**Canopied diesel generator set: product brief**

**Who and why**
- Builders, farms and small plants need three-phase power where the grid is weak or absent. The set stands outdoors near people and moves from site to site.

**Output**
- At least 45 kW (56 kVA at power factor 0.8) continuously, and 50 kW as standby
- 220/380 V, four-wire, 60 Hz
- At least 6 hours at 75% load on its own fuel

**Size and handling**
- At most 2.5 m long, 1.1 m wide and 1.6 m high in operation; at most 1.5 t with fuel
- Doors open within a free strip of 0.8 m on each side
- Forklift: tines 150 x 60 mm, 900 mm between centres
- Crane with a spreader beam and vertical slings: design for twice the weight; the set hangs within 5 degrees of level

**Environment and safety**
- Full load at 40 °C; rain protection IP23
- Outer skin at most 70 °C, tail pipe excepted
- Intake, discharge and exhaust noise damped; level to be measured on the first set
- At least 20 litres of leaked engine fluids kept inside
- An emergency stop that can be reached from outside; opening a service door stops the engine, with a keyed override
- Oil, filters, belt, battery and fuel filler served through locked doors

**Site connections**
- Load cable 36 mm over its sheath, and one auxiliary cable of 13.5 mm (220 V mains and remote start), both from below
- Site earth: M8 bolt
- Stands on a flat pad

**Volume and making**
- 300 a year
- We cut, fold, roll, machine, weld, wind and coat in house. Foundries, forges, moulders, press shops, extruders and electrical suppliers are within reach.

# The design

**Power first**

The set has to give 45 kW prime and 50 kW standby. At 380 V, 56 kVA is 56,000 / (1.732 x 380) = 85 A. With about 5 kW lost in the alternator, the shaft needs 50 kW. A bought 4.4 litre turbocharged diesel gives 53.3 kW at 1,800 rpm, and 58.7 kW as standby, when the shaft needs about 56. Its peak torque is 58,700 / 188.5 = 311 N m.

Four poles at 1,800 rpm give 60 Hz. Two poles would need 3,600 rpm, which is too fast for this engine and noisier.

The alternator has one bearing. Its other end hangs on two spring-steel discs, each 1.5 thick, bolted to the SAE 11.5 flywheel. A cast adaptor locates the frame in the SAE 3 housing with a 409.5 spigot in a 409.6 pilot. A two-bearing machine would need a second bearing and an elastic coupling, and someone would have to align it.

**Which way the air goes**

The coolant sheds about 35 kW. With 1.25 m³/s of air, that is a rise of roughly 25 K. If I draw the air in through the radiator, the alternator breathes 65 °C air on a 40 °C day. So the fan pushes instead: air enters at the doors and the control end, passes alternator and engine, and leaves through the radiator at the far end. The five intake grilles have 588 slots of 37 x 12, or 0.26 m², which gives 4.8 m/s. The outlet has 0.31 m². Holes 22 high would let a 12.5 ball through, which IP23 forbids. So the slots are 12 high, and their rows stand close, with 4 of metal between them, to keep the area.

A discharge chamber behind the radiator takes the silencer, so its heat leaves with the air. On the roof it would stand too high: 1,260 for the body, 250 for the jacketed silencer and 115 for a stub with an open rain flap make 1,625, over the 1,600 limit. Inside, the set reaches 1,375 with its flap open. A 25 mm glass-fibre jacket keeps the silencer's heat off the roof.

For noise, each intake grille has a hood behind it, and the outlet air passes four mineral-wool splitters with 100 mm gaps. Foam lines the panels. The beam and posts face the bare turbine and manifold, so they get mineral wool on welded pins.

**Fuel under the alternator**

At 15 litres an hour for full load, 75% takes 11.3. I choose 85 litres. A tank standing beside the alternator would block one of its air outlets and the service door. Between the skid rails the space is free, so the tank goes there, a 3 mm shell under a 4 mm deck, welded tight to both rails. The rear fork tunnel passes under its floor. Behind the tunnel the floor drops 60 into a sump, where the suction pipe ends 22 above the bottom. That leaves about 3.5 litres undrawn, and (85 - 3.5) / 11.3 gives 7.2 hours.

Under engine block and radiator lies a drip tray 770 wide and 1,220 long. Its lowest lip stands 27 above the floor, so it holds about 25 litres.

**Lifting through the door posts**

I estimate 1,220 kg with fuel. Twice that weight on two eyes is 12.0 kN each; I take 12.5. The eyes sit in roof pockets, welded into a folded beam, and two 4 mm channel posts carry the load down to the rails. The eye stands 82 outboard of the post's bolts, so the beam bends with 1.03 kN m. Its section modulus is about 11,600 mm³, which gives 88 MPa. The post is pulled 25 off its centroid and reaches about 80 MPa. S235 yields at 235.

The posts stand close to where the side doors meet, so they also carry the strikers for the latches. The centre of mass lies about 135 further toward the control end. Posts there would hold the near latch's striker about 200 to one side, against 68 now. I put them near the meeting line, and so the set hangs nose up, beyond the 5 degrees allowed. Before release, posts, beam and eyes must move toward the centre of mass until it hangs within them, with strikers, door hoods and door switches to suit.

**Doors**

One leaf over the 1,235 opening would sweep more than 1.2 m. Two leaves of 612 stay within 660 of the side. The second leaf carries a sealed strip, and the latch door shuts over it, so one lock holds both. All four side doors have coded switches in series with the stop button. A key switch bridges only the door switches.

**Making it at 300 a year**

Panels change with options and need many openings, so the canopy is 2 mm DC01, laser cut and folded, and the skid is mostly 3 and 4 mm S235. Both are powder coated after welding. This asks for bend radii equal to the gauge, relieved corners, and holes kept off the bends or drilled afterwards.

The cores are another matter. A 200 mm stack of 0.5 mm sheet takes 400 laminations, or 120,000 stator sheets a year, so a stamping die makes sense. The rotor sheets come from the stator's centre.

Adaptor and end shield are iron castings with 10 mm walls. Their spigots and seats are turned afterwards, because those faces set the air gap of 1.2. The alternator's fan is cast in A356.

I buy engine, radiator, air cleaner, battery, breaker, controller, hinges, latches and seals. Four captive rubber mounts, rated at 400 kg each, carry engine and alternator, which weigh about 630 kg together.

**Order of assembly**

1. Weld the skid with the suction pipe laid in before the deck; test the tank; coat; fit the mounts.
2. Build and test the alternator. Bolt its adaptor to the engine, then the discs to the flywheel through the adaptor's air outlets.
3. Lower the set on its mounts. Add radiator, guards, hoses, battery, exhaust and silencer.
4. Fit posts, side panels and end walls with the control box, then wire.
5. Hang the doors, fit the roof, connect the door switches in it, fill, and run load steps.

**Check against the brief**

- Output: 45 kW prime and 50 kW standby by design; load test to confirm. Voltage and frequency: met by design.
- Running time: met, 7.2 hours against 6.
- Size: met, 2,271 x 986 x 1,375 over bolt heads, hinges and open flap, within 2,500 x 1,100 x 1,600.
- Mass: met on estimate. If the fabrications come out heavy it could reach 1,300 kg, still under 1,500. Each eye would then take 12.8 kN instead of 12.5, which beam and posts also hold. To be weighed.
- Door strip: met, 660 of 800.
- Forklift: met; the tunnels are 200 wide and 82 clear, at 885 centres, for tines of 150 x 60 at 900.
- Lifting strength: beam and posts hold by calculation; bolts, welds and rails are to be tested in a proof lift.
- Level on the crane: **missed**. It hangs about 11 degrees, control end down. Until the lifting points have moved, lift the set by forklift only. The model still has posts, beam and eyes near the doors' meeting line.
- Full load at 40 °C, skin temperature (I expect about 55 °C on the roof) and noise: to be tested.
- IP23: rain is to be tested. Against solid bodies the canopy's skin meets the 2 by design, because the slots of all six grilles are 12 high and stop a 12.5 ball; protection from moving parts rests on the guards inside, whose slots are 8 wide.
- Leaks: met under block and radiator, with 25 litres. Oil from the flywheel housing drips on the tank's deck instead; whether it stays inside is to be tested. If it runs out, the deck needs a raised edge that leads it to the tray.
- Emergency stop and door interlock: met by design; to be tested on the first set.
- Service through the doors: met for oil, filters, belt and fuel filler. The battery reaches 166 behind the rear side panel, and a lead bar that rises 222 above its tray's floor stands at the tray's end, on the way to the opening. That it comes out through the door isn't shown: before release I must work out a path for it, or move bar and battery stand. The radiator cap needs a bolted roof hatch.
- Site connections: met, with M50 and M25 glands under the deck and an earth hole of 10 in a rail's end cap.
- Flat pad: met, the skid stands on the flat undersides of its two rails.

Three margins are thin. In a hard jolt I expect the fan to move about 10 in its tip gap of 12. Exhaust back pressure should be near 8 kPa, against a limit of 10. The door hoods' mouths have less area than their grilles and cost some airflow, while the radiator is rated at just the 35 kW it has to shed; if the coolant gets too hot, the hoods must be deeper or the radiator larger. All three go on the test list for the first set.

design.py (build123d, millimetres) builds the pieces and their assembly, and ends with product, the parts list, where each made piece names the folder of its shop programs. Its other words: bodies: what moves as one, the first standing still; joins: how the copies of a body hold; joints: a tree, each at 0 in the pose drawn; couples: gears, screws, belts and cables; followers: pushed along until they touch; order: each copy with the way it comes from, and how far; show: about six seconds of the product at work; yearly: how many are made in a year; spec: the ratings, loads, sizes and flows of such a product; drives: what moves each axis; harnesses: wires and cables with their ends, holds and runs, cut to length; fills: oil, gas, sand, potting or vacuum in a vessel, not drawn. Part 1 of 9:

FILE: design.py
"""Canopied diesel generator set: 56 kVA prime, 220/380 V, 60 Hz at 1,800 rpm."""
import math
from collections import namedtuple
from functools import cache
from itertools import groupby

from build123d import *


# ---------------------------------------------------------------- main sizes
LENGTH, WIDTH, HEIGHT = 2250, 950, 1260
END_X, SIDE_Y = LENGTH / 2, WIDTH / 2
SKID_H, ROOF_H = 250, 90
EAVE_Z = HEIGHT - ROOF_H
WALL_H = EAVE_Z - SKID_H
SHEET, TANK_T, PLATE = 2, 3, 4  # canopy, tank and skid gauges
BEND = 2 * SHEET  # outside radius of a canopy fold
CORNER_GAP = 0.4  # between the walls of a folded tray
BOTH = (-1, 1)
PX, PY, PZ, NX, NY, NZ = (1, 0, 0), (0, 1, 0), (0, 0, 1), (-1, 0, 0), (0, -1, 0), (0, 0, -1)
CLEAR = {3: 3.4, 4: 4.5, 5: 5.5, 6: 6.6, 8: 9, 10: 11, 12: 13.5}  # ISO 273, medium
PITCH = {3: 0.5, 4: 0.7, 5: 0.8, 6: 1, 8: 1.25, 10: 1.5, 12: 1.75}
FLATS = {4: 7, 5: 8, 6: 10, 8: 13, 10: 16, 12: 18}
COLLAR = {5: 11.8, 6: 14, 8: 17, 10: 21, 12: 26}  # DIN 6921 and 6923 flanges
CLINCH = {4: (5.4, 7.9, 2), 5: (6.4, 8.7, 2), 6: (8.7, 11, 4), 8: (10.5, 12.7, 5.5)}  # hole, body, height
WELD_NUT = (19, 10)  # DIN 929 M12: across flats, height
STANDOFF_D, STANDOFF_H, BOARD_T, BOARD_R, BOARD_HOLE = 4.2, 10, 2, 2, 3.2
GLAND_BORE = {12: 5, 16: 7.3, 25: 13.5, 40: 32, 50: 36}  # as tightened
CONDUIT_GLAND, CONDUIT_D = 40, 39
PALM = 2  # of a cable lug
WELD_STUD_L, WELD_STUD_FLANGE = 14, (13, 1.5)  # M6

# ---------------------------------------------------------------- skid and tank
RAIL_W, RAIL_LIP, RAIL_NOSE = 90, 35, 70
INNER_Y = SIDE_Y - RAIL_W
TOW_X, TOW_Z, TOW_D, TOW_RING_D, TOW_RING_T = 1060, 77, 60, 86, 6
CAP_HOLE_Z, EARTH_Z, EARTH_PLATE_D, EARTH_PLATE_T, EARTH_RIVETS = 115, 137, 32, 1, ((0, -10), (0, 10))
BOND_AT, BOND_PAD_D, BOND_PAD_T, BOND_L, BOND_NECK = (890, 255), 22, 6, 24, (6.2, 2)  # M8
FORK_XS, FORK_W, FORK_H = (-207, 678), 208, 90
TANK_X0, SUMP_X, TANK_X1, SUMP_Z = 215, 800, 1012, 30
FILLER_AT, FILLER_D, FILLER_H, FILLER_THREAD, FILLER_PITCH = (480, 300), 60, 60, 12, 3
FILLER_BORE, FILLER_RELIEF_D, FILLER_RELIEF, FILLER_LEAD = 50, 56, (14, 20), 2
SENDER_AT, SENDER_D, SENDER_PITCH, SENDER_TOP, BOSS_D, BOSS_H = (370, 300), 36, 2, 30, 60, 12
TANK_SEAL_T, TANK_SEAL_SET = 2, 1.6  # free and squeezed
DIP_TUBES, DIP_D, DIP_WALL, DIP_L, DIP_TOP = ((270, 310), (270, 260)), 8, 1, 150, 35  # feed and return
SUCTION_X, SUCTION_Z, SUCTION_RUN_Z, SUCTION_R = 840, 55, 227, 16  # its mouth, above the water that settles in the sump
DRAINS = {"coolant": (-275, 140), "oil": (-20, 140), "fuel": (900, 48), "drip tray": (-420, 106)}  # in the far rail
DRAIN_D, DRAIN_PITCH, DRAIN_BOSS_D, DRAIN_BOSS_L = 16, 1.5, 32, 24
DRAIN_WASHER = (20, DRAIN_D + 0.2, 1.5)  # DIN 7603 A
DRAIN_SPOUT_L, DRAIN_BORE, OIL_HOSE_D, OIL_COCK_L = 45, 10, 13, 36
SPOUT_ATS = [at for name, at in DRAINS.items() if name != "fuel"]
DRAIN_GUARD_T, DRAIN_GUARD_PITCH, DRAIN_GUARD_H, DRAIN_GUARD_NOSE = 6, 80, 110, 75
DECK_GLANDS = {"load": (50, (1066, 320)), "mains and remote start": (25, (1060, 180))}
GLAND_PITCH, GLAND_THREAD, GLAND_SOCKET_D, GLAND_SOCKET_L = 1.5, 14, {50: 60, 25: 35}, 24
BRIDGE_L, BRIDGE_H, BRIDGE_T = 56, 12, 6
BRIDGE_ATS = {"drop": (890, -215, 100), "rear": (815, -110, 160), "middle": (540, -90, 0),
              "near 1": (400, -90, 0), "near 2": (260, -90, 0), "far 1": (420, -25, 115), "far 2": (400, 95, 90),
              "far 3": (310, 160, 0), "tank": (400, 210, 90), "plus 1": (345, -255, 160), "plus 2": (240, -215, 160),
              "minus 1": (440, -165, 0), "minus 2": (330, -165, 0)}  # x, y, heading
CABLE_STAY_ATS, CABLE_STAY_W, CABLE_STAY_H = {"loom": (897, -312, 180), "earth": (980, 259, 0)}, 32, 475
CABLE_STAY_TIES, TIE_BAR_W, TIE_SLOT, TIE_SLOT_R = (460, 340, 220, 100), 16, (4, 8), 1.5
MOUNT_Y, MOUNT_D, MOUNT_H = 178, 70, 45
MOUNT_TRAVEL, MOUNT_WALL, MOUNT_NECK_D, MOUNT_RUBBER_D = 2.5, 3, 46, 56
MOUNT_STUD_L, MOUNT_THREAD, MOUNT_BOSS_D = 15, 16, 20  # M12
BEARER_W, FRONT_MOUNT_X, FRONT_BEARER_Z = 120, -190, 225
REAR_MOUNT_X, REAR_BEARER_Z, REAR_BEARER_Y = 665, 270, 415
TANK_BAFFLE_XS = (410, REAR_MOUNT_X - BEARER_W / 2, REAR_MOUNT_X + BEARER_W / 2 - TANK_T)  # two under the bearer's legs
BATTERY_AT, BATTERY_SIZE, TRAY_Z = (640, -323), (330, 172, 260), 313
BATTERY_FOOT, TRAY_H, STAND_L = (353, 175), 44, 260
BATTERY_TRAY = [side + 2 * SHEET + 0.5 for side in BATTERY_FOOT]
LEAD_BAR_ATS = {"plus": (-BATTERY_TRAY[0] / 2, 35, 90), "minus": (-115, BATTERY_TRAY[1] / 2, 0)}  # on the tray's end and side
LEAD_BAR_W, LEAD_BAR_T, LEAD_BAR_TOP, LEAD_BAR_TIES = 20, 8, 222, (205, 70)  # from the tray's floor
BATTERY_POSTS, CLAMP_STUD, CLAMP_H = ((-135, -58), (135, -58)), (30, 0), 16  # plus, minus
CLAMP_PINCH = (-16, 8.5)
TIE_RODS, TIE_ROD_L = [(80, s * 99) for s in BOTH], 290
SWITCH_STAND_X, SWITCH_STAND, BATTERY_SWITCH_Z = 140, (72, 20), 380  # from the tray's floor
BATTERY_SWITCH_D, BATTERY_SWITCH_L, BATTERY_SWITCH_STUD_L = 48, 30, 14
BATTERY_SWITCH_SCREWS, BATTERY_SWITCH_STUDS = ((0, -34), (0, 34)), ((-13, 0), (13, 0))

# ---------------------------------------------------------------- canopy
OPEN_X0, OPEN_X1 = -585, 650
OPEN_MID = (OPEN_X0 + OPEN_X1) / 2
JAMB, LIP, CORNER_W = 48, 30, 50
FRONT_PANEL_W, REAR_PANEL_W = END_X - CORNER_W + OPEN_X0, END_X - CORNER_W - OPEN_X1
END_H = HEIGHT - SHEET - SKID_H
FLANGE_HOLE, PANEL_BOLT_IN, CORNER_BOLT_ZS = 35, 100, (120, 460, 800)
END_FOOT_BOLTS = [(x, 32) for x in (-270, -90, 90, 270)]
CLEAT_XS, BULKHEAD_BOLT_X, ROOF_BOLT_Z = (-1069, 706, 1069), -649, 44
END_FLANGE, CLEAT_W, ROOF_SCREWS = 45, 60, [(x, 32) for x in range(-400, 401, 160)]
ROOF_SEAL, ROOF_SEAL_T, ROOF_SEAL_SET = (WIDTH - 2 * BEND, END_FLANGE - BEND), 3, 2  # free and squeezed
ROOF_SEAL_Y = (END_FLANGE + BEND) / 2
ROOF_SEAL_HOLES = [(x, y - ROOF_SEAL_Y) for x, y in ROOF_SCREWS]
EAVE_CORD = (8, 4)  # as the roof's skirt kneads it
LINING, DOOR_GASKET = 20, 10
LINING_PIN_D, LINING_PIN_L, LINING_CAP_D, LINING_CAP_T = 3, 25, 30, 0.5
KNOB_PITCH, KNOB_D, KNOB_H, KNOB_SHOULDER, KNOB_SIDES = 32, 22, 12, (11, 9), 8
MESH_HOLE, MESH_PITCH = (37, 12), (50, 16)  # a 12.5 ball stays out
OUTLET_SIZE, OUTLET_OPENING, OUTLET_Z, OUTLET_MESH, OUTLET_MESH_Z = (870, 850), (800, 780), 435, (16, 44), -38
OUTLET_BOLTS = [(a * 418, b * 408) for a in (-1, 0, 1) for b in (-1, 0, 1) if a or b]
SPLITTER_X, SPLITTER_YS, SPLITTER_L, SPLITTER_W, SPLITTER_H = -900, (-300, -100, 100, 300), 320, 100, 690
SPLITTER_MESH, SPLITTER_FOOT, SPLITTER_BOLT = (4, 40), 32, (60, SPLITTER_W / 2 + 18)
SPLITTER_BOLTS = [(SPLITTER_X + s * SPLITTER_BOLT[0], y + s * SPLITTER_BOLT[1]) for y in SPLITTER_YS for s in BOTH]
POST_X, POST_W, POST_D, POST_TOP_D, POST_FLARE = 59, 90, 50, 75, 140
POST_PLATE_T, POST_PLATE_ZS, POST_CAP_T = 8, (150, 363), 12
POST_Y, POST_Z = INNER_Y - POST_PLATE_T, SKID_H + 5
POST_BOLTS = ((0, 339), (-25, 287), (25, 287))
CAP_BOLTS = [(s * 22, 40) for s in BOTH]
POCKET_W, POCKET_Z, POCKET_Y = 124, 17, 310
POST_TOP = EAVE_Z + POCKET_Z - PLATE - POST_CAP_T
EYE_Y, EYE_T, EYE_D, EYE_Z = 425, 12, 33, 40
BEAM_PAD, BEAM_PAD_T = (POCKET_W - 12, 50), 12
BEAM_LINING = (POCKET_W, 2 * (POST_Y - POST_TOP_D - 10))
BEAM_PINS, POST_PINS = [(s * 35, y) for s in BOTH for y in (-240, 0, 240)], [(0, z) for z in (450, 770, 1090)]
HATCH_SIZE, HATCH_OPENING, HATCH_R = (150, 230), (120, 160), 10  # for a hand on the radiator's cap
HATCH_BOLTS = [(a * 50, b * 100) for a in BOTH for b in BOTH]

# ---------------------------------------------------------------- side doors
DOOR_W, DOOR_H, DOOR_T, DOOR_RIM, DOOR_GAP, DOOR_Z = 612, 908, 40, 25, 4, 711
LATCH_DOOR_OPEN, SECOND_DOOR_OPEN, DOOR_SWING = 143, 165.5, 180
MID_RAIL_H, RETAINER_H = 150, DOOR_RIM - SHEET
BAY_X, BAY_Z0, BAY_Z1 = DOOR_W / 2 - DOOR_RIM, MID_RAIL_H / 2 + RETAINER_H - 0.5, DOOR_H / 2 - DOOR_RIM
DOOR_FOAM, RETAINER_ZS = 28, (BAY_Z0 - RETAINER_H / 2, BAY_Z1 + RETAINER_H / 2)
HOOD_W, HOOD_H, HOOD_D, HOOD_KNEE, HOOD_RIM = 408, 265, 110, 74, 18
LOW_HOOD_Z, HIGH_HOOD_Z = -419, 98
DOOR_MESH = (8, 14)
DOOR_MESH_Z = SHEET + ((DOOR_MESH[1] - 1) * MESH_PITCH[1] + MESH_HOLE[1]) / 2  # the lowest row drains the hood's floor
Hinge = namedtuple("Hinge", "height leaf out pin splits screw holes zs")
DOOR_HINGE = Hinge(120, 48, 9, 8, (-30, 30), 6, [(24, -40), (24, 40)], (-280, 280))
SMALL_HINGE = Hinge(62, 36, 5, 4, (-19, -6, 6, 19), 5, [(22, -21), (22, 0), (22, 21)], (-107, 107))
LATCH_X, LATCH_CUP, LATCH_WINDOW, BARREL_X = 197, (132, 92, 28), (124, 124), -45
LATCH_SCREWS = [(a * 56, b * 55) for a in BOTH for b in BOTH]
LATCH_FLANGE_XS, LATCH_FLANGE_H = (-79, 71), 128
LATCH_LUG_D, LATCH_LUG_H = 12, 3
LATCH_GUIDE_XS, LATCH_BOLT_XS, LATCH_RIVET_XS = (34, 57), (-20, 74), (-5, 10)
LATCH_POCKET_XS, LATCH_POCKET_H, FINGER_GAP = (-28, 62), 80, 30  # fingers go in beside the paddle's free edge
PADDLE_AT, PADDLE_ARM, PADDLE_SWING, PADDLE_YS, PADDLE_HEEL = (44, 8), 36, 21, (-10, -7), 14
LATCH_TRAVEL = PADDLE_ARM * math.sin(math.radians(PADDLE_SWING))
STRIKER_X, STRIKER_OUT, STRIKER_SPAN, STRIKER_D, STRIKER_R, STRIKER_STEP = -9, 63, 48, 6, 9, 22
STRIKER_BRACKET_XS, STRIKER_BRACKET_H = (-13, 64), 80
MEETING_H, MEETING_Y = 846, 50
DOOR_SWITCH_AT, DOOR_SWITCH_D, DOOR_SWITCH_L, MAGNET_L, SWITCH_FLANGE = (150, 27), 12, 30, 16, (16, 1)
HEADER_TIE_XS, HEADER_TIE_Y, PANEL_TIE_AT = (-22, 140, 290, 402, 514, 626), SIDE_Y - 41, (765, SIDE_Y - 33)
TIE_STRIP_H, TIE_STRIP_T, TIE_STRIP_END, TIE_NOTCH = 7, 3, 13, 9

# ---------------------------------------------------------------- control end (x across the end, y inward)
CONTROL_W, CONTROL_H, CONTROL_Z, CONTROL_DOOR_T = 750, 374, 1008, 20
WINDOW_X, WINDOW_SIZE, WINDOW_R, PANE_T = -42, (422, 245), 34, 4
LOCK_X, LOCK_SIZE, LOCK_BODY, LOCK_PIVOT, LOCK_STUDS = 338, (28, 136), (22, 110), 40, ((0, -62), (0, 62))
STOP_AT, STOP_CUP_D, STOP_CUP_DEPTH, STOP_TRAVEL = (328, 487), 92, 42, 5
STOP_SCREWS = [(a * 40, b * 46) for a in BOTH for b in BOTH]
INLET_SIZE, INLET_Z, INLET_OPENING, INLET_R, GASKET = (690, 398), 212, (600, 316), 5, 1.5
GASKET_SET = 1.2  # as its bolts squeeze it
INLET_BOLTS = [(x, s * 181) for x in (-326, 0, 326) for s in BOTH]
INLET_MESH, INLET_MESH_Z = (10, 14), -20
BAFFLE_W, BAFFLE_H, BAFFLE_D, BAFFLE_KNEE = 540, 265, 70, 40  # it ends well above the top row of the grille
BAFFLE_Z = INLET_MESH_Z - ((INLET_MESH[1] - 1) * MESH_PITCH[1] + MESH_HOLE[1]) / 2 - SHEET  # the lowest row drains its floor
BOX_W, BOX_H, BOX_D, BOX_FLANGE = CONTROL_W + 6, CONTROL_H + 6, 273, 24  # inside
BOX_STUDS = [(x, s * (BOX_H / 2 + 14)) for x in (-260, 0, 260) for s in BOTH]
STOP_FRAME_Y, STOP_FRAME_W, STOP_FRAME_R, DOOR_GASKET_W = 27.3, 16, 3, 13
CAM_Y, CAM_T = STOP_FRAME_Y + SHEET + 0.1, 3
FASCIA_Y, FASCIA_X, FASCIA_SPLIT, FASCIA_H = 75, 355, 245, 336
FASCIA_HINGE_X, FASCIA_SWING, FASCIA_RAIL_H, STILE_GAP = -317, 90, 48, 1
STILE_SCREWS, FASCIA_SCREWS = ([(x, s * 152) for s in BOTH] for x in (-335, 225))
BOX_DRAIN_D, BOX_DRAINS = 5, [(s * 360, 50) for s in BOTH] + [(s * 360, 255) for s in BOTH]
COVER_SCREWS = [(x, s * 152) for x in (265, 335) for s in BOTH]
CONTROLLER_AT, CONTROLLER_SIZE, CONTROLLER_CUT = (-5, 14), (140, 118), (112, 90)
CONTROLLER_PLUGS = {"engine": (9, (-24, -34)), "supply": (8, (24, -34)), "volts": (7, (-24, 34)), "amps": (6, (24, 34))}
CONTROLLER_D, PLUG_PITCH = 46, 5.08
CONTROLLER_STUDS = [(a * 63, b * 52) for a in BOTH for b in BOTH]
DEVICES = {"buzzer": (112, 48), "lamp": (100, -21), "power": (145, -46), "key": (198, -2)}
DEVICE_D, DEVICE_HOLE = 22, 22.5  # 22 mm panel devices, IEC 60947-5-1
DEVICE_L, CLAMP_Y, CLAMP_PITCH = 48, 40, 8  # their screw clamps
GAUGE_AT, GAUGE_D = (-170, 20), 52
GEAR_Y, GEAR_BOLTS = 257, [(x, s * 127) for x in (-300, 0, 300) for s in BOTH]
BREAKER_X, BREAKER_Y, BREAKER_SIZE, BREAKER_NOSE = 300, 160, (105, 161, 82), (80, 60)
BREAKER_SCREWS = ((-17.5, -45), (17.5, 45))
BREAKER_TERMINALS = [(x, s * 70) for s in BOTH for x in (-35, 0, 35)]  # load below, supply above
TOGGLE_Y, TOGGLE_SWING = -70, 30
TAP_Y, TAP_Z = -8, 86  # the breaker's voltage taps
DIN_AT, DIN_L, DIN_H, DIN_SCREWS = (-172, 75), 350, 7.5, ((-165, 0), (165, 0))
RailDevice = namedtuple("RailDevice", "width height shoulder nose poles")
FLOAT_CHARGER, FUSE_HOLDER = RailDevice(72, 90, 44, 60, 4), RailDevice(17.5, 80, 44, 60, 1)
STRIP = RailDevice(96, 48, 30, 40, 16)  # 1, 2 mains; 6 to 12 engine; 13, 14 remote start
CHARGER_X, FUSE_XS, STRIP_X = -120, (-68, -50, 106, 124, 142), 25  # along the rail
CT_ATS, CT_SCREWS, CT_WINDOW_Y, CT_CLAMP_Y, CT_T = [(x, 55) for x in (80, 140, 200)], ((0, -24), (0, 24)), -36, -72, 30
REST_ZS, REST_L, REST_W, REST_FOOT, POWER_CABLE_D = {"low": -26, "high": 99}, 164, 18, 16, 10.2
NEUTRAL_AT, EARTH_BAR_AT, PILLAR_H = (-40, -50), (-130, -95), 30
BAR_SIZE, BAR_FIXINGS, BAR_STUDS = (170, 20, 5), ((-72, 0), (72, 0)), [(x, 0) for x in (-45, -15, 15, 45)]
NEUTRAL_BOLTS = [(NEUTRAL_AT[0] + x, NEUTRAL_AT[1]) for x, _ in BAR_STUDS]  # link, sensing, load, alternator
EARTH_BOLTS = [(EARTH_BAR_AT[0] + x, EARTH_BAR_AT[1]) for x, _ in BAR_STUDS]  # mains, skid, load, link
LINK_HOLES = ((0, 0), (0, NEUTRAL_AT[1] - EARTH_BAR_AT[1]))
RELAY_BOARD_AT, RELAY_BOARD_SIZE = (-287, -66), (120, 80)
BOX_GLANDS = {"load": (50, (300, 205)), "power": (40, (140, 215)), "loom": (25, (-305, 228)), "earth": (16, (-145, 216)),
              "stop": (16, (STOP_AT[0], 135)), "near door": (12, (-274, 246)), "far door": (12, (-250, 246)),
              "mains and remote start": (25, (10, 195))}
FASCIA_BOND_ATS, DOOR_BOND_AT = ((-245, -85), (-295, 20)), (-320, -130)  # behind and in front
TIE_MOUNT_W, TIE_MOUNT_H = 25, 6

# ---------------------------------------------------------------- engine (from the centre of the flywheel housing's face)
SET_X, CRANK_Z = 335, 525
RPM, RATED_TORQUE, PEAK_TORQUE = 1800, 283, 311  # N m at prime and at standby power
SAE_OD, SAE_PILOT, SAE_CIRCLE, SAE_BOLTS = 451, 409.6, 428.6, 12  # SAE 3 housing
DISC_D, DISC_CIRCLE, DISC_BOLTS, DISC_X = 352.4, 333.4, 8, -39.6  # SAE 11.5 flywheel
BLOCK_X0, BLOCK_X1, BLOCK_Y, GEAR_CASE_X = -625, -125, 135, -665
HEAD_X, HEAD_COVER, HEAD_COVER_AT, HEAD_COVER_T = BLOCK_X1 + 10, (80, 50), (0, 303), 2
BELT_X, BELT_W, BELT_T, BELT_ANGLE, GROOVE_DEPTH = -700, 13, 8, 38, 11  # A section
FAN_Z, FAN_D, FAN_X = 242, 470, -751
CHARGER_AT, CHARGER_PIVOT, CHARGER_LOCK = (-215, 267), (-203, 184), (-213, 351)
CHARGER_FOOT_XS, CHARGER_EAR_XS, STRAP_T = (-674, -652), (-662, -642), 6
CRANK_PULLEY_R, FAN_PULLEY_R, CHARGER_PULLEY_R = 62, 52, 30
TURBO_AT, TURBO_OUT_X, TURBO_IN_X = (-150, 482), -305, -85
TURBINE_X, TURBINE_FOOT, TURBINE_FOOT_Z, TURBINE_FOOT_T, TURBINE_STUD_L = -248, (80, 76), 378, 10, 20
TURBINE_STUDS = [(TURBINE_X + a * 29, TURBO_AT[0] + b * 27) for a in BOTH for b in BOTH]
CHARGE_AT, CHARGE_JOINT_Y, CHARGE_HOSE_L = (-152, 519), -45, 64
THERMOSTAT_AT, PUMP_INLET_AT = (-650, -70, 405), (-635, 170, 130)
OIL_DRAIN_Y, OIL_DRAIN_Z = 132, -188  # the face of the sump's boss
OIL_DRAIN_AT = (DRAINS["oil"][0] - SET_X, OIL_DRAIN_Z)
MANIFOLD_BOLTS = [(x + dx, z) for x in (-553, -430, -307, -184) for dx, z in ((0, 341), (30, 281))]
MANIFOLD_Y = -142
FOOT_W, FOOT_T, FOOT_Y, FOOT_TOP, GUSSET_T = 110, 10, 205, 32, 6
FOOT_BOLTS = [(s * 27, z) for s in BOTH for z in (-41, 10)]
FOOT_Z = FRONT_BEARER_Z + MOUNT_H - CRANK_Z
SHELF_Z, SHELF_BOLTS = 237, [(x, y) for x in (-85, -40) for y in (-85, 35)]
SHELF_X, SHELF_YS = -108, (-110, 55)
CLEANER_AT = (160, -50, 460)  # its outlet end; it lies across the set, so that its element comes out by the far door
CLEANER_D, CLEANER_L, CLEANER_WALL, CLEANER_SPLIT, CLEANER_BAND, CLEANER_FOOT = 182, 310, 3, 240, 140, 105
CLEANER_INLET_AT, CLEANER_INLET_D, CLEANER_STUB_L = (50, 50), 64, 40
ELEMENT_RS, ELEMENT_CAP, ELEMENT_END, ELEMENT_PLEATS = (42, 70), 16, 295, 40
CLEANER_FEET = [(CLEANER_BAND, s * 22) for s in BOTH]
CLEANER_BOLTS = [(CLEANER_AT[0] - across, CLEANER_AT[1] + along) for along, across in CLEANER_FEET]
CLEANER_RISER_X, CLEANER_SEAT_L, CLEANER_SEAT_YS = 116, 85, (-30, 125)
CLEANER_SEAT_Z = CLEANER_AT[2] - CLEANER_FOOT - PLATE
CLEANER_GUSSET, CLEANER_GUSSET_YS = (70, 100), (-20, 50)
SOLENOID_AT, SOLENOID_X, STARTER_STUD, STARTER_STUD_XS = (-185, 86), -268, (-173, 86), (-274, -287)
CHARGER_BACK, CHARGER_STUD, CHARGER_STUD_L = -560, (CHARGER_AT[0] + 18, CHARGER_AT[1] + 28), 14
STARTER_TAB, STARTER_BOLTS = (-250, -200, 50), ((-216, 42), (-140, 180))
CHARGER_TAB, STOP_SOLENOID, TAB_L = (-205, 240), (-305, 165, 150), 9  # blades 6.3
OIL_SENDER, HEAT_SENDER = (-347, 160, -22), (-140, 125, 208)  # their ends
PICKUP_X, PICKUP_R, PICKUP_ARC, PICKUP_GAP, RING_GEAR_R = -92, 245, 35, 0.8, 194
EARTH_BOSS_X, EARTH_BOSSES = -132, [(s * 160, -80) for s in BOTH]
LoomBoss = namedtuple("LoomBoss", "carries at out turn")
LOOM_BOSS_Y, LOOM_BOSS_D, LOOM_BOSS_H, LOOM_BOSS_THREAD = 140, 18, 22, 14  # M6
NEAR_LOOM_X, HOUSING_LOOM_AT = -410, (-140, 168)
LOOM_BOSSES = {"sump": LoomBoss("Loom clip-1", (-290, -70, -228), NZ, 90),
               "near low": LoomBoss("Loom clip-2", (NEAR_LOOM_X, -LOOM_BOSS_Y, -150), NY, 0),
               "near high": LoomBoss("Loom clip-3", (NEAR_LOOM_X, -LOOM_BOSS_Y, -22), NY, 0),
               "housing low": LoomBoss("Loom clip-4", (*HOUSING_LOOM_AT, -40), NX, 0),
               "housing high": LoomBoss("Loom clip-5", (*HOUSING_LOOM_AT, 70), NX, 0),
               "far side": LoomBoss("Sender clip-1", (-228, LOOM_BOSS_Y, -22), PY, 0),
               "starter lead": LoomBoss("Lead clip-1", (-290, -LOOM_BOSS_Y, -150), NY, 0),
               "relay": LoomBoss("Start relay-1", (NEAR_LOOM_X - 40, -LOOM_BOSS_Y, 135), NY, 180),
               "fuse": LoomBoss("Loom fuse-1", (NEAR_LOOM_X, -LOOM_BOSS_Y, 135), NY, 180)}
CLIP_SIZES, LOOM_FUSE = {"Sender clip": 6, "Loom clip": 8, "Lead clip": 18}, (26, 50, 14)
START_RELAY, RELAY_PITCH = (32, 42, 28), 11
FUEL_STUBS = ((-185, 195, 150), (-400, 228, 110))  # ends of feed and return
INTAKE_D, HOSE_D, HOSE_WALL, DRAIN_HOSE_D = 52, 34, 4, 8

# ---------------------------------------------------------------- cooling (from the centre of the core)
RADIATOR_X, RADIATOR_Z = -553, CRANK_Z + FAN_Z
CORE_X, CORE_Y, CORE_Z, HEADER_Y, HEADER_T = 70, 283, 290, 312, 4  # half sizes
RADIATOR_FOOT_Z, RADIATOR_PAD_T, RADIATOR_TOP = -383, 6, 364
RADIATOR_BOLT_Y, RADIATOR_BOLT_ZS, HEADER_BOLT_XS = 300, (-204, 0, 204), (-54, -18, 18, 54)
RADIATOR_FOOT_BOLTS = [(a * 40, b * 303) for b in BOTH for a in BOTH]
NECK_D, NECK_PITCH, NECK_THREAD, NECK_TOP, NECK_SEAT_D = 42, 2, 9, RADIATOR_TOP + 24, 24
TUBES, TUBE_PITCH, TUBE_SIZE, RADIATOR_WALL = 47, 12, (84, 6), 2
TOP_STUB_Z, BOTTOM_STUB_Z, STUB_X, COCK_AT = 325, -337, 100, (-235, -345)
BULKHEAD_X = RADIATOR_X - CORE_X
BULKHEAD_FOOT_BOLTS = [(s * 250, 28) for s in BOTH]
SHROUD_X, SHROUD_HALF, FAN_GAP = 138, 284, 12
GUARD_X0, GUARD_X1, GUARD_BOLTS = 95, 203, ((122, -225), (122, 225))
GUARD_TOP_BOLTS = [(GUARD_BOLTS[0][0], s * y) for s in BOTH for y in (170, 220, 270)]
RADIATOR_PLATE_AT, RADIATOR_PLATE_SIZE, RADIATOR_PLATE_T = (5, 202), (80, 64), 1
BELT_GUARD_ZS, BELT_GUARD_BOLTS = (-90, 148), ((168, -106), (168, 164))
SLOT, SLOT_PITCH = (8, 28), (14, 33)
OVERFLOW_STUB, BOTTLE_STUB = (0, 58, RADIATOR_TOP + 9), (30, 26, 128)  # their ends
BOTTLE_AT, BOTTLE_STUDS = (168, -90), ((0, -60), (0, 60))

# ---------------------------------------------------------------- exhaust
PIPE_D, PIPE_T, ELBOW_R, LAGGING_D = 60.3, 1.5, 51, 68
FLANGE_W, FLANGE_T, FLANGE_GASKET = 92, 8, 2
FLANGE_BOLTS = [(a * 34, b * 34) for a in BOTH for b in BOTH]
HOT_SPACER = (15, 8.4, 15)  # lengthens a flange's bolts, so that they stay tight as the gasket settles
BELLOWS_D, BELLOWS_L, BELLOWS_RING_D, BELLOWS_RING_T = 72, 83, 74, 3
TURBO_Y, TURBO_Z = TURBO_AT[0], CRANK_Z + TURBO_AT[1]
BELLOWS_X = SET_X + TURBO_OUT_X - FLANGE_GASKET - FLANGE_T - BELLOWS_L - BELLOWS_RING_T
RISER_X, PIPE_Y, PIPE_Z, PIPE_END_X = BELLOWS_X - ELBOW_R, -345, TURBO_Z + 2 * ELBOW_R, -755
END_BELLOWS_X = PIPE_END_X + FLANGE_T + BELLOWS_L + BELLOWS_RING_T  # in the discharge chamber
SILENCER_X, SILENCER_D, SILENCER_YS = PIPE_END_X - 180, 200, (-65, 680)
SILENCER_BAFFLE_YS, SILENCER_TUBES, SILENCER_TUBE_L = (150, 450), ((-45, -15), (45, -15)), 340
SILENCER_TUBE_YS, CAP_INSET = (130, 200), 4
TAIL_Y, TAIL_TOP, STUB_IN = 410, 1295, 80
TAIL_D = 63.5  # and of the silencer's tubes: it keeps the back pressure under 10 kPa
SADDLE_YS, SADDLE_ZS, SADDLE_BOLTS = (145, 545), (20, 130), ((25, 50), (25, 95))
SADDLE_HOLES = [(PIPE_Y + at + y, PIPE_Z + z) for at in SADDLE_YS for y, z in SADDLE_BOLTS]
PERFORATION_D, PERFORATIONS = 4, [(z + 10 * (k % 2), 45 * k) for z in range(60, 221, 20) for k in range(4)]  # along, round
PACKING_BORE, PACKING_LINER_T, PACKING_HOLE, PACKING_HOLES, PACKING_PITCH = 173, 1, 10, (24, 10), 20  # round, along
PIPE_HOLE, CLOSER_SIZE, CLOSER_BOLTS = 126, (162, 76), [(a * 72, b * 24) for b in (1, -1) for a in BOTH]
JACKET_T, JACKET_END_T, SLEEVE_T = 25, 12, 15
SLEEVE_BORE, SLEEVE_XS = 122, (32, 106)  # its shoulder and its end, from the silencer's gasket
JACKET_STRAP_W, JACKET_STRAP_T, JACKET_STRAP_YS, SLEEVE_STRAP_X = 25, 1.5, (100, 340, 620), 80
FLAP_PIVOT, FLAP_SWING = (46, 4), 70

# ---------------------------------------------------------------- alternator (x from the flywheel housing's face)
DISC_T, HUB_CIRCLE, HUB_BOLTS = 1.5, 112, 6
HUB_X, HUB_END, HUB_D, HUB_FLANGE_D, HUB_FLANGE_T, HUB_ROOT = DISC_X + 2 * DISC_T, 35, 92, 144, 20, 2
CLAMP_RING_T, DISC_WASHER = 3, (18, 10.5, 1.6)  # ISO 7092
FAN_END, FAN_HUB_L, FAN_HUB_D, FAN_PLATE_D, FAN_PLATE_T, FAN_RIM_T, FAN_BLADES = 90, 55, 92, 310, 15, 6, 11
AIR_GUIDE_XS, AIR_GUIDE_D = (FAN_END + 4, FAN_END + 10), 250
ADAPTOR_L, ADAPTOR_D, CAST_FLANGE, CAST_WALL, CAST_R, CAST_DRAFT = 120, 400, 14, 10, 3, 2
SCREEN_XS, SCREEN_ARC, SCREEN_T, SCREEN_SCREW_ARC, OUTLET_H = (26, 96), 60, 1.5, 56, 300
SCREEN_SLOTS, SCREEN_SLOT, SCREEN_PITCH = (6, 12), (8, 7), (10, 8)  # along the shaft, and round it in degrees
FRAME_X1, FRAME_D, FRAME_BORE, FRAME_RING_T, FRAME_BOLTS, STATOR_LANDS = 530, 404, 392, 15, 8, 12
STATOR_DUCT_ARC = 25  # of each air duct between two lands
FRAME_RING_BORE, FRAME_GAUGE, FRAME_RECESS = FRAME_D + 0.2, 8, 10
PILOT_R, PILOT_L, SPIGOT_R, SPIGOT_L = (SAE_PILOT - 0.1) / 2, 5, (FRAME_BORE - 0.1) / 2, 4
SHIELD_D, SHIELD_RIM, SHIELD_CROWN, SHIELD_CUP, SHIELD_L, SHIELD_SEAT_L = 392, 32, 101, 110, 132, 31
SHIELD_HUB_R, SHIELD_WINDOW_R = 60, 61.5  # a 17 socket passes between the bearing's boss and the cup to each diode
LUG_ARCS, LUG_W, LUG_T, LUG_EYE_D, LUG_EYE_R = (35, 145), 60, 12, 28, 228  # lifting lugs
CORE_X0, CORE_L, STATOR_D, STATOR_BORE, STATOR_SLOTS, AIR_GAP = 220, 200, 360, 240, 48, 1.2
CORE_MID, LAMINATION = CORE_X0 + CORE_L / 2, 0.5
STATOR_SLOT, STATOR_HEAD, STATOR_HEAD_RS = ((123, -4), (150, -5.6), (150, 5.6), (123, 4)), (12, 42), (125.5, 160)
LINER_T, LINER_CUFF, SLOT_WEDGE_T, SLOT_WEDGE_W = 0.25, 6, 2, 7.4
POLES, POLE_W, SHOE_W, SHOE_Z, POLE_WRAP = 4, 76, 140, 91, 1
SHOE_R = 115  # the gap opens by half toward the tips
SHOE_SHIFTS = [s * 90 / STATOR_SLOTS for s in BOTH * (POLES // 2)]  # a quarter slot each way cancels the slot ripple
COIL_EYE, COIL_EYE_R, COIL_BUILD, COIL_FOOT, COIL_KNEE = (CORE_L + 16, POLE_W + 2 * POLE_WRAP), 5, 25, 45, 66
FIELD_TURNS, FIELD_WIRE, FIELD_AMPS = 140, (3.15, 1.6), 25  # rectangular enamelled wire
COIL_WEDGE_L, COIL_WEDGE_FACE, COIL_WEDGE_TOE, COIL_WEDGE_XS = 30, 14, 68, (-70, 0, 70)
SUPPORT_D, SUPPORT_Y = 12, 24
DAMPER_D, DAMPER_R, DAMPER_ARCS, DAMPER_PLATE_T = 6, 111, (-19.5, -6.5, 6.5, 19.5), 3
EXCITER_X, EXCITER_L, EXCITER_D, EXCITER_BORE, EXCITER_GAP = 535, 40, 260, 171, 0.7
EXCITER_POLES, EXCITER_POLE_W, EXCITER_SHOE_Z, EXCITER_SLOTS = 14, 20, 92, 21
EXCITER_SLOT, EXCITER_HEAD, EXCITER_HEAD_RS = ((63, -4), (81, -5.5), (81, 5.5), (63, 4)), (3, 12), (61, 82)
RECTIFIER_X, RECTIFIER_D, RECTIFIER_T, SINK_T, DIODE_R, DIODE_HOLE = 592, 168, 10, 3, 75, 12
DIODE_ARCS, SINK_SCREW_R, SINK_SCREW_ARCS, VARISTOR_LUG = (50, 90, 130), 72, (20, 160), 0.8
WIRE_ARC, WIRE_HOLE, WIRE_CLEAR = 14, 4, 7  # where the exciter's tails pass hub and plate, beside their diodes
VENT_R, VENT_D, VENT_ARCS = 46, 10, (70, 110, 250, 290)  # for air and the field leads
BEARING_X, BEARING, CORD = 625, (45, 100, 25), 3  # 6309, floating in an O-ring that keeps it from creeping
CORD_GROOVE_D, CORD_GROOVE_W = BEARING[1] + 1.7 * CORD, 4
HUB_SEAT, FAN_SEAT, SHAFT_D, CORE_SEAT, SHAFT_NECK, EXCITER_SEAT, RECTIFIER_SEAT = 60, 65, 80, 70, 65, 60, 55
LEAD_IN, CENTRE_D, CENTRE_PILOT, CENTRE_DEPTH = 1, 8.5, 4, 9  # centre holes DIN 332 A4
SHRINK, SOFT_SHRINK, STATOR_SHRINK = 0.06, 0.08, 0.1  # steel hubs; aluminium and laminate; stators
STATOR_PIN_D, STATOR_PIN_L, STATOR_PIN_HOLE, STATOR_PIN_ARCS = 8, 22, 25, (15, 195)  # ISO 8752
CIRCLIP_X, CIRCLIP_T, CIRCLIP_GROOVE_D, CIRCLIP_GROOVE_W = RECTIFIER_X + RECTIFIER_T, 2, 52, 2.15  # DIN 471 55
KEY_W, KEY_H, KEY_L, KEY_DEPTH, KEYWAY_DEPTH = 18, 11, 50, 7, 4.4  # DIN 6885 A
KEYS = ((-3, HUB_SEAT), (CORE_MID, CORE_SEAT), ((HUB_END + FAN_END) / 2, FAN_SEAT))
COVER_XS, COVER_BORE, COVER_T, COVER_SCREW_X = (546, 668), SHIELD_D + 0.3, 1.5, 554
COVER_DISC_X, COVER_TAB_W, COVER_TAB_L, COVER_TAB_R, COVER_BOLT_IN = 666, 20, 19, 195.8, 11
REAR_FOOT_T, REAR_FOOT_Y, REAR_FOOT_Z = 6, 208, REAR_BEARER_Z + MOUNT_H - CRANK_Z
TERMINAL_BOX_X, TERMINAL_BOX_Z, TERMINAL_BOX = 380, 210, (230, 260, 120)
LEAD_HOLE_X, LEAD_HOLE, LEAD_HOLE_R, GROMMET_T, GROMMET_LIP = 80, (40, 90), 10, 1.5, 4
TERMINAL_BOX_BOLTS = [(a * 98, b * 58) for a in BOTH for b in BOTH]
LID_SCREWS, LID_H, LID_PLAY = [(s * 80, 108) for s in BOTH], 28, 0.8  # play on each side, for coat and folding
TERMINAL_BOARD_X, TERMINAL_BOARD_SIZE, TERMINAL_BOARD_T, TERMINAL_BOARD_R = 20, (44, 226), 12, 4
TERMINAL_STUDS, TERMINAL_FIXINGS = [(0, y) for y in (-60, -20, 20, 60)], ((0, -100), (0, 100))  # U, V, W, N
REGULATOR_AT, REGULATOR_SIZE = (-48, 20), (140, 70)  # its trimmer lies between two of the cables
TERMINAL_GLANDS = {"power": (40, (-62, 62))}
FRAME_BOND_AT = (REAR_MOUNT_X + BEARER_W / 2, 180, 368)


# ================================================================ sketches and features
WAY = {"X": (1, 0, 0), "Y": (0, 1, 0), "Z": (0, 0, 1)}
HERE = Location()


def polar(radius, angle):
    return radius * math.cos(math.radians(angle)), radius * math.sin(math.radians(angle))


def angles(count, start=0):
    return [start + 360 * k / count for k in range(count)]


def bolt_circle(diameter, count):
    """Holes astride the centre lines."""
    return [polar(diameter / 2, a) for a in angles(count, 180 / count)]


def grid(count, pitch, at=(0, 0)):
    return [(at[0] + (i - (count[0] - 1) / 2) * pitch[0], at[1] + (j - (count[1] - 1) / 2) * pitch[1])
            for i in range(count[0]) for j in range(count[1])]


def shifted(points, *origins):
    return [(u + du, v + dv) for du, dv in origins for u, v in points]


def board_holes(size):
    return grid((2, 2), (size[0] - 10, size[1] - 10))


def outline(*corners):
    """A sketch through corners (u, v) or (u, v, radius)."""
    points, runs = [Vector(*c[:2]) for c in corners], []
    for k, (corner, point) in enumerate(zip(corners, points)):
        radius = corner[2] if len(corner) > 2 else 0
        if radius:
            back, on = (points[k - 1] - point).normalized(), (points[(k + 1) % len(points)] - point).normalized()
            half = math.acos(back.dot(on)) / 2
            reach, crown = radius / math.tan(half), radius / math.sin(half) - radius
            runs.append((point + back * reach, point + (back + on).normalized() * crown, point + on * reach))
        else:
            runs.append((point,))
    edges = []
    for run, following in zip(runs, runs[1:] + runs[:1]):
        if len(run) == 3:
            edges.append(Edge.make_three_point_arc(*run))
        if (following[0] - run[-1]).length > 1e-6:
            edges.append(Edge.make_line(run[-1], following[0]))
    return Face(Wire(edges))


def rect(u0, u1, v0, v1, radius=0):
    return outline((u0, v0, radius), (u1, v0, radius), (u1, v1, radius), (u0, v1, radius))


def oblong(size, at=(0, 0), radius=0, grow=0):
    u, v = size[0] / 2 + grow, size[1] / 2 + grow
    return rect(at[0] - u, at[0] + u, at[1] - v, at[1] + v, radius)


def disc(diameter, at=(0, 0)):
    return Face(Wire.make_circle(diameter / 2, Plane((*at, 0))))


def discs(diameter, points):
    return [disc(diameter, at) for at in points]


def ring(outer, inner, at=(0, 0)):
    return Face(disc(outer, at).outer_wire(), [disc(inner, at).outer_wire()])


def hexagon(flats, at=(0, 0)):
    return outline(*shifted([polar(flats / math.sqrt(3), a) for a in angles(6)], at))


def sector(inner, outer, start, end):
    near, far = ([polar(r, a) for a in (start, (start + end) / 2, end)] for r in (inner, outer))
    return Face(Wire([Edge.make_three_point_arc(*far), Edge.make_line(far[2], near[2]),
                      Edge.make_three_point_arc(*near[::-1]), Edge.make_line(near[0], far[0])]))


def around(sketch, count, start=0):
    return [Rot(0, 0, a) * sketch for a in angles(count, start)]


def mesh(count, at):
    return [oblong(MESH_HOLE, p) for p in grid(count, MESH_PITCH, at)]


def slots(count, at):
    return [oblong(SLOT, p) for p in grid(count, SLOT_PITCH, at)]


def tab(at):
    """A blade for a 6.3 push-on terminal, DIN 46244."""
    return oblong((6.3, 0.8), at)


def clamp_mouths(count, at=(0, 0)):
    return discs(4, grid((count, 1), (CLAMP_PITCH, 0), at))


def gland_holes(glands):
    """Clearance holes for metric glands, EN 62444."""
    return [disc(size + 0.3, at) for size, at in glands.values()]


def folded(thickness, *line):
    """The section of a folded sheet: one face follows the line, and the metal lies to its left."""
    inside = thickness if thickness <= PLATE else 1.5 * thickness
    points = [Vector(*p) for p in line]
    lefts = [Vector(0, 0, 1).cross(b - a).normalized() for a, b in zip(points, points[1:])]
    face, back = [], []
    for point, before, after in zip(points, lefts[:1] + lefts, lefts + lefts[-1:]):
        turn = before.cross(after).Z
        radii = (0, 0) if abs(turn) < 1e-9 else (inside + thickness, inside) if turn > 0 else (inside, inside + thickness)
        other = point + (before + after) * (thickness / (1 + before.dot(after)))
        face.append((point.X, point.Y, radii[0]))
        back.append((other.X, other.Y, radii[1]))
    return outline(*face, *back[::-1])


def channel(thickness, width, depth, base=0):
    """A U on v = base, outside sizes; a negative depth turns its legs down."""
    u = math.copysign(width / 2, depth)
    return folded(thickness, (-u, base + depth), (-u, base), (u, base), (u, base + depth))


def pad(axis, start, end, *sketches, mode=Mode.ADD):
    """Extrudes along an axis; sketches are in (y, z), (x, z) or (x, y)."""
    low = min(start, end)
    plane = {"X": Plane.YZ.offset(low), "Y": Plane.XZ.offset(-low), "Z": Plane.XY.offset(low)}[axis]
    extrude([plane * s for s in sketches], amount=abs(end - start), dir=WAY[axis], mode=mode)


def cut(axis, start, end, *sketches):
    pad(axis, start, end, *sketches, mode=Mode.SUBTRACT)


def turned(*profile, at=(0, 0), mode=Mode.ADD):
    """Revolves corners (x, radius[, rounding]) about a line along x through (y, z)."""
    revolve(Pos(0, *at) * outline(*profile), Axis((0, *at), PX), mode=mode)


def rod(diameter, start, end, mode=Mode.ADD):
    run = Vector(end) - Vector(start)
    extrude(Plane(start, z_dir=run) * disc(diameter), amount=run.length, dir=run.normalized(), mode=mode)


def piped(section, radius, *points):
    """Sweeps a section along straights joined by bends of one radius."""
    with BuildLine(mode=Mode.PRIVATE) as path:
        FilletPolyline(*points, radius=radius)
    sweep(Plane(points[0], z_dir=Vector(points[1]) - Vector(points[0])) * section, path.wire())

def tray(length, width, depth):
    """A floor on z = 0 with four walls folded up (or down); at the corners the long walls lap the short ones."""
    x, y = max(length, width) / 2, min(length, width) / 2
    inner = y - SHEET - CORNER_GAP
    with BuildPart() as pan:
        pad("X", BEND - x, x - BEND, channel(SHEET, 2 * y, depth))
        pad("Y", BEND - y, y - BEND, channel(SHEET, 2 * x, depth))
        for s in BOTH:
            pad("Z", math.copysign(BEND + CORNER_GAP, depth), depth, rect(-x, x, s * (y - SHEET), s * y),
                rect(s * (x - SHEET), s * x, -inner, inner))
    return Rot(0, 0, 90 * (width > length)) * pan.part


def convolute(face, size, keep=lambda u, v: True):
    """The staggered knobs of acoustic foam, centred on a plane."""
    count = [int((s - KNOB_D - 0.5) / (KNOB_PITCH / 2 - 0.4)) + 1 for s in size]
    step = [(s - KNOB_D - 0.5) / (n - 1) for s, n in zip(size, count)]
    foot, rim = ([(*polar(d / 2, a), z) for a in angles(KNOB_SIDES)] for d, z in ((KNOB_D, -0.5), KNOB_SHOULDER))
    flanks = [(foot[k - 1], foot[k], rim[k], rim[k - 1]) for k in range(KNOB_SIDES)]
    crown = [(rim[k - 1], rim[k], (0, 0, KNOB_H)) for k in range(KNOB_SIDES)]
    knob = Solid(Shell([Face(Wire.make_polygon(corners)) for corners in (foot[::-1], *flanks, *crown)]))
    add([face.location * Pos(u, v) * knob for k, (u, v) in enumerate(grid(count, step))
         if sum(divmod(k, count[1])) % 2 == 0 and keep(u, v)], clean=False)


def flat(axis, start, end, sketch, *holes):
    """A piece of one outline, with its holes."""
    with BuildPart() as part:
        pad(axis, start, end, sketch)
        if holes:
            cut(axis, start, end, *holes)
    return part.part


def other_hand(piece, about=Plane.XZ):
    with BuildPart() as part:
        mirror(piece, about)
    return part.part


def seat(at, out):
    """A place whose z axis points out of the work."""
    return Plane(at, x_dir=PY if abs(out[0]) > 0.9 else PX, z_dir=out).location


def spot(frame, *at):
    return [round(v, 3) for v in (frame * Pos(*at)).position]


def heading(frame, way):
    return [round(v, 6) for v in (frame * Pos(*way)).position - frame.position]


# ================================================================ standard parts
@cache
def make_bolt(size, length):
    """Flange bolt, DIN 6921."""
    with BuildPart() as bolt:
        pad("Z", -length, 0, disc(size))
        pad("Z", 0, size / 5, disc(COLLAR[size]))
        pad("Z", 0, size, hexagon(FLATS[size]))
    return bolt.part


@cache
def make_hex_bolt(size, length):
    with BuildPart() as bolt:
        pad("Z", -length, 0, disc(size))
        pad("Z", 0, {8: 5.3}[size], hexagon(FLATS[size]))
    return bolt.part


def make_socket_screw(size, length):
    """ISO 4762."""
    with BuildPart() as screw:
        pad("Z", -length, 0, disc(size))
        pad("Z", 0, size, disc(FLATS[size]))
        cut("Z", size / 2, size, hexagon(size - 2))
    return screw.part


@cache
def make_screw(size, length):
    across, high = {3: (5.6, 2.4), 4: (8, 3.1), 5: (9.5, 3.7)}[size]
    with BuildPart() as screw:
        pad("Z", 0, high, disc(across))
        chamfer(screw.edges().sort_by(Axis.Z)[-1], high * 0.45)
        pad("Z", -length, 0, disc(size))
        cut("Z", high / 2, high, oblong((size * 0.9, size / 5)), oblong((size / 5, size * 0.9)))
    return screw.part


def sunk_head(size):
    return Pos(0, 0, -0.62 * size) * Solid.make_cone(size / 2, 1.12 * size, 0.62 * size)


@cache
def make_sunk_screw(size, length):
    with BuildPart() as screw:
        pad("Z", -length, 0, disc(size))
        add(sunk_head(size))
        cut("Z", -0.4 * size, 0, hexagon(size - 2))
    return screw.part


@cache
def make_clinch_stud():
    return flat("Z", 0, 12, disc(6))


@cache
def make_weld_stud():
    with BuildPart() as stud:
        pad("Z", 0, WELD_STUD_FLANGE[1], disc(WELD_STUD_FLANGE[0]))
        pad("Z", 0, WELD_STUD_L, disc(6))
    return stud.part


@cache
def make_nut(size):
    """Flange nut, DIN 6923."""
    with BuildPart() as nut:
        pad("Z", 0, size / 5, disc(COLLAR[size]))
        pad("Z", 0, size, hexagon(FLATS[size]))
        cut("Z", 0, size, disc(size))
    return nut.part


@cache
def make_plain_nut(size, flats, height):
    return flat("Z", 0, height, hexagon(flats), disc(size))


@cache
def make_clinch_nut(size):
    shank, body, height = CLINCH[size]
    with BuildPart() as nut:
        pad("Z", 0, height, ring(body, size))
        pad("Z", -0.9, 0, ring(shank, size))
    return nut.part


@cache
def make_sleeve(outer, inner, length):
    return flat("Z", 0, length, ring(outer, inner))


@cache
def make_pillar(flats):
    """M6 stud below, M6 hole above."""
    with BuildPart() as pillar:
        pad("Z", 0, PILLAR_H, hexagon(flats))
        pad("Z", -8, 0, disc(6))
        cut("Z", PILLAR_H - 12, PILLAR_H, disc(6))
    return pillar.part


@cache
def make_gland(size):
    with BuildPart() as gland:
        pad("Z", -10, 14, disc(size))
        pad("Z", 0, 6, hexagon(size + 5))
        pad("Z", 12, 28, hexagon(size + 4))
        if size == CONDUIT_GLAND:
            pad("Z", 6, 12, disc(size + 3))
            cut("Z", 4, 28, disc(CONDUIT_D))
        cut("Z", -10, 28, disc(GLAND_BORE[size]))
    return gland.part


@cache
def make_gland_plug(size):  # until the user's cable takes its place
    with BuildPart() as plug:
        pad("Z", 8, 28, disc(GLAND_BORE[size]))
        pad("Z", 28, 30, disc(GLAND_BORE[size] + 4))
        cut("Z", 8, 28, disc(GLAND_BORE[size] - 4))
    return plug.part


@cache
def make_hose_clip(diameter):
    r, worm = diameter / 2, 6 if diameter > 20 else 4
    with BuildPart() as clip:
        pad("Z", -5, 5, disc(diameter + 1.4))
        pad("Z", -0.7 * worm, 0.7 * worm, rect(-worm, worm, r - 2, r + worm, 1))
        rod(worm - 0.4, (0, r + worm / 2, 0), (1.8 * worm, r + worm / 2, 0))
        cut("Z", -5, 5, disc(diameter))
    return clip.part


def make_tie_mount():  # the bundle lies along x
    with BuildPart() as mount:
        pad("Z", 0, 2, oblong((TIE_MOUNT_W, TIE_MOUNT_W), radius=2))
        pad("Z", 2, TIE_MOUNT_H, oblong((12, 6)))
        cut("Y", -3, 3, rect(-3, 3, 2, TIE_MOUNT_H - 1.5))
    return mount.part


def clip_eye(size):
    return size / 2 + 11, size / 2 + 2.5


def make_cable_clip(size):  # from its bolt; the bundle lies along y
    eye = clip_eye(size)
    with BuildPart() as clip:
        pad("Y", -7, 7, rect(-8, eye[0], 0, SHEET), disc(2 * eye[1] - 0.2, eye))
        cut("Y", -7, 7, disc(size + 0.5, eye))
        cut("Z", 0, SHEET, disc(CLEAR[6]))
    return clip.part


def make_loom_fuse():  # from its bolt, with two blades toward +y
    width, length, height = LOOM_FUSE
    with BuildPart() as holder:
        pad("Z", 0, SHEET, rect(-9, 9, -9, 14, 4))
        pad("Z", 0, height, rect(-width / 2, width / 2, 10, length, 3))
        pad("Z", height, height + 10, rect(-11, 11, 20, 32, 2))
        pad("Y", length, length + TAB_L, *[tab(at) for at in grid((2, 1), (width / 2, 0), (0, height / 2))])
        cut("Z", 0, SHEET, disc(CLEAR[6]))
    return holder.part


def make_start_relay():  # from its bolt, with blades 86, 30 and 87 toward +y; its bracket earths the coil
    width, length, height = START_RELAY
    with BuildPart() as relay:
        pad("Z", 0, SHEET, rect(-9, 9, -9, 16, 4))
        pad("Z", 0, height, rect(-width / 2, width / 2, 12, length, 3))
        pad("Y", length, length + TAB_L, *[tab(at) for at in grid((3, 1), (RELAY_PITCH, 0), (0, height / 2))])
        cut("Z", 0, SHEET, disc(CLEAR[6]))
    return relay.part


# ================================================================ skid and tank
def make_near_rail():
    nose = END_X - RAIL_NOSE - PLATE * math.sqrt(2)
    with BuildPart() as rail:
        pad("X", PLATE - END_X, END_X - PLATE,
            folded(PLATE, (0, 0), (RAIL_W, 0), (RAIL_W, SKID_H), (0, SKID_H), (0, SKID_H - RAIL_LIP)))
        cut("Y", 0, RAIL_W, *[outline((s * (nose + 2), 0), (s * (nose + 2), 2 * PLATE), (s * (nose + 2 * PLATE), 2 * PLATE),
                                      (s * END_X, END_X - nose), (s * END_X, 0)) for s in BOTH])
        cut("Y", RAIL_W - 2 * PLATE, RAIL_W, *discs(TOW_D, [(s * TOW_X, TOW_Z) for s in BOTH]),
            *[oblong((FORK_W, 2 * FORK_H), (x, 0), 2 * PLATE, grow=0.2) for x in FORK_XS])
        cut("Z", SKID_H - PLATE, SKID_H, *discs(CLINCH[8][0], [(OPEN_X0 + x, y) for x, y in panel_foot_bolts(FRONT_PANEL_W)]),
            *discs(CLINCH[8][0], [(OPEN_X1 - x, y) for x, y in panel_foot_bolts(REAR_PANEL_W)]))
    return rail.part


def make_far_rail():
    with BuildPart() as rail:
        mirror(make_near_rail(), Plane.XZ)
        cut("Y", -RAIL_W, PLATE - RAIL_W, *discs(DRAIN_D + 1, DRAINS.values()))
    return rail.part


def make_rail_cap():
    with BuildPart() as cap:
        pad("Y", -RAIL_W / 2, RAIL_W / 2, folded(PLATE, (-RAIL_NOSE, 0), (0, RAIL_NOSE), (0, SKID_H)))
        cut("X", -PLATE, 0, disc(10, (0, CAP_HOLE_Z)))
    return cap.part
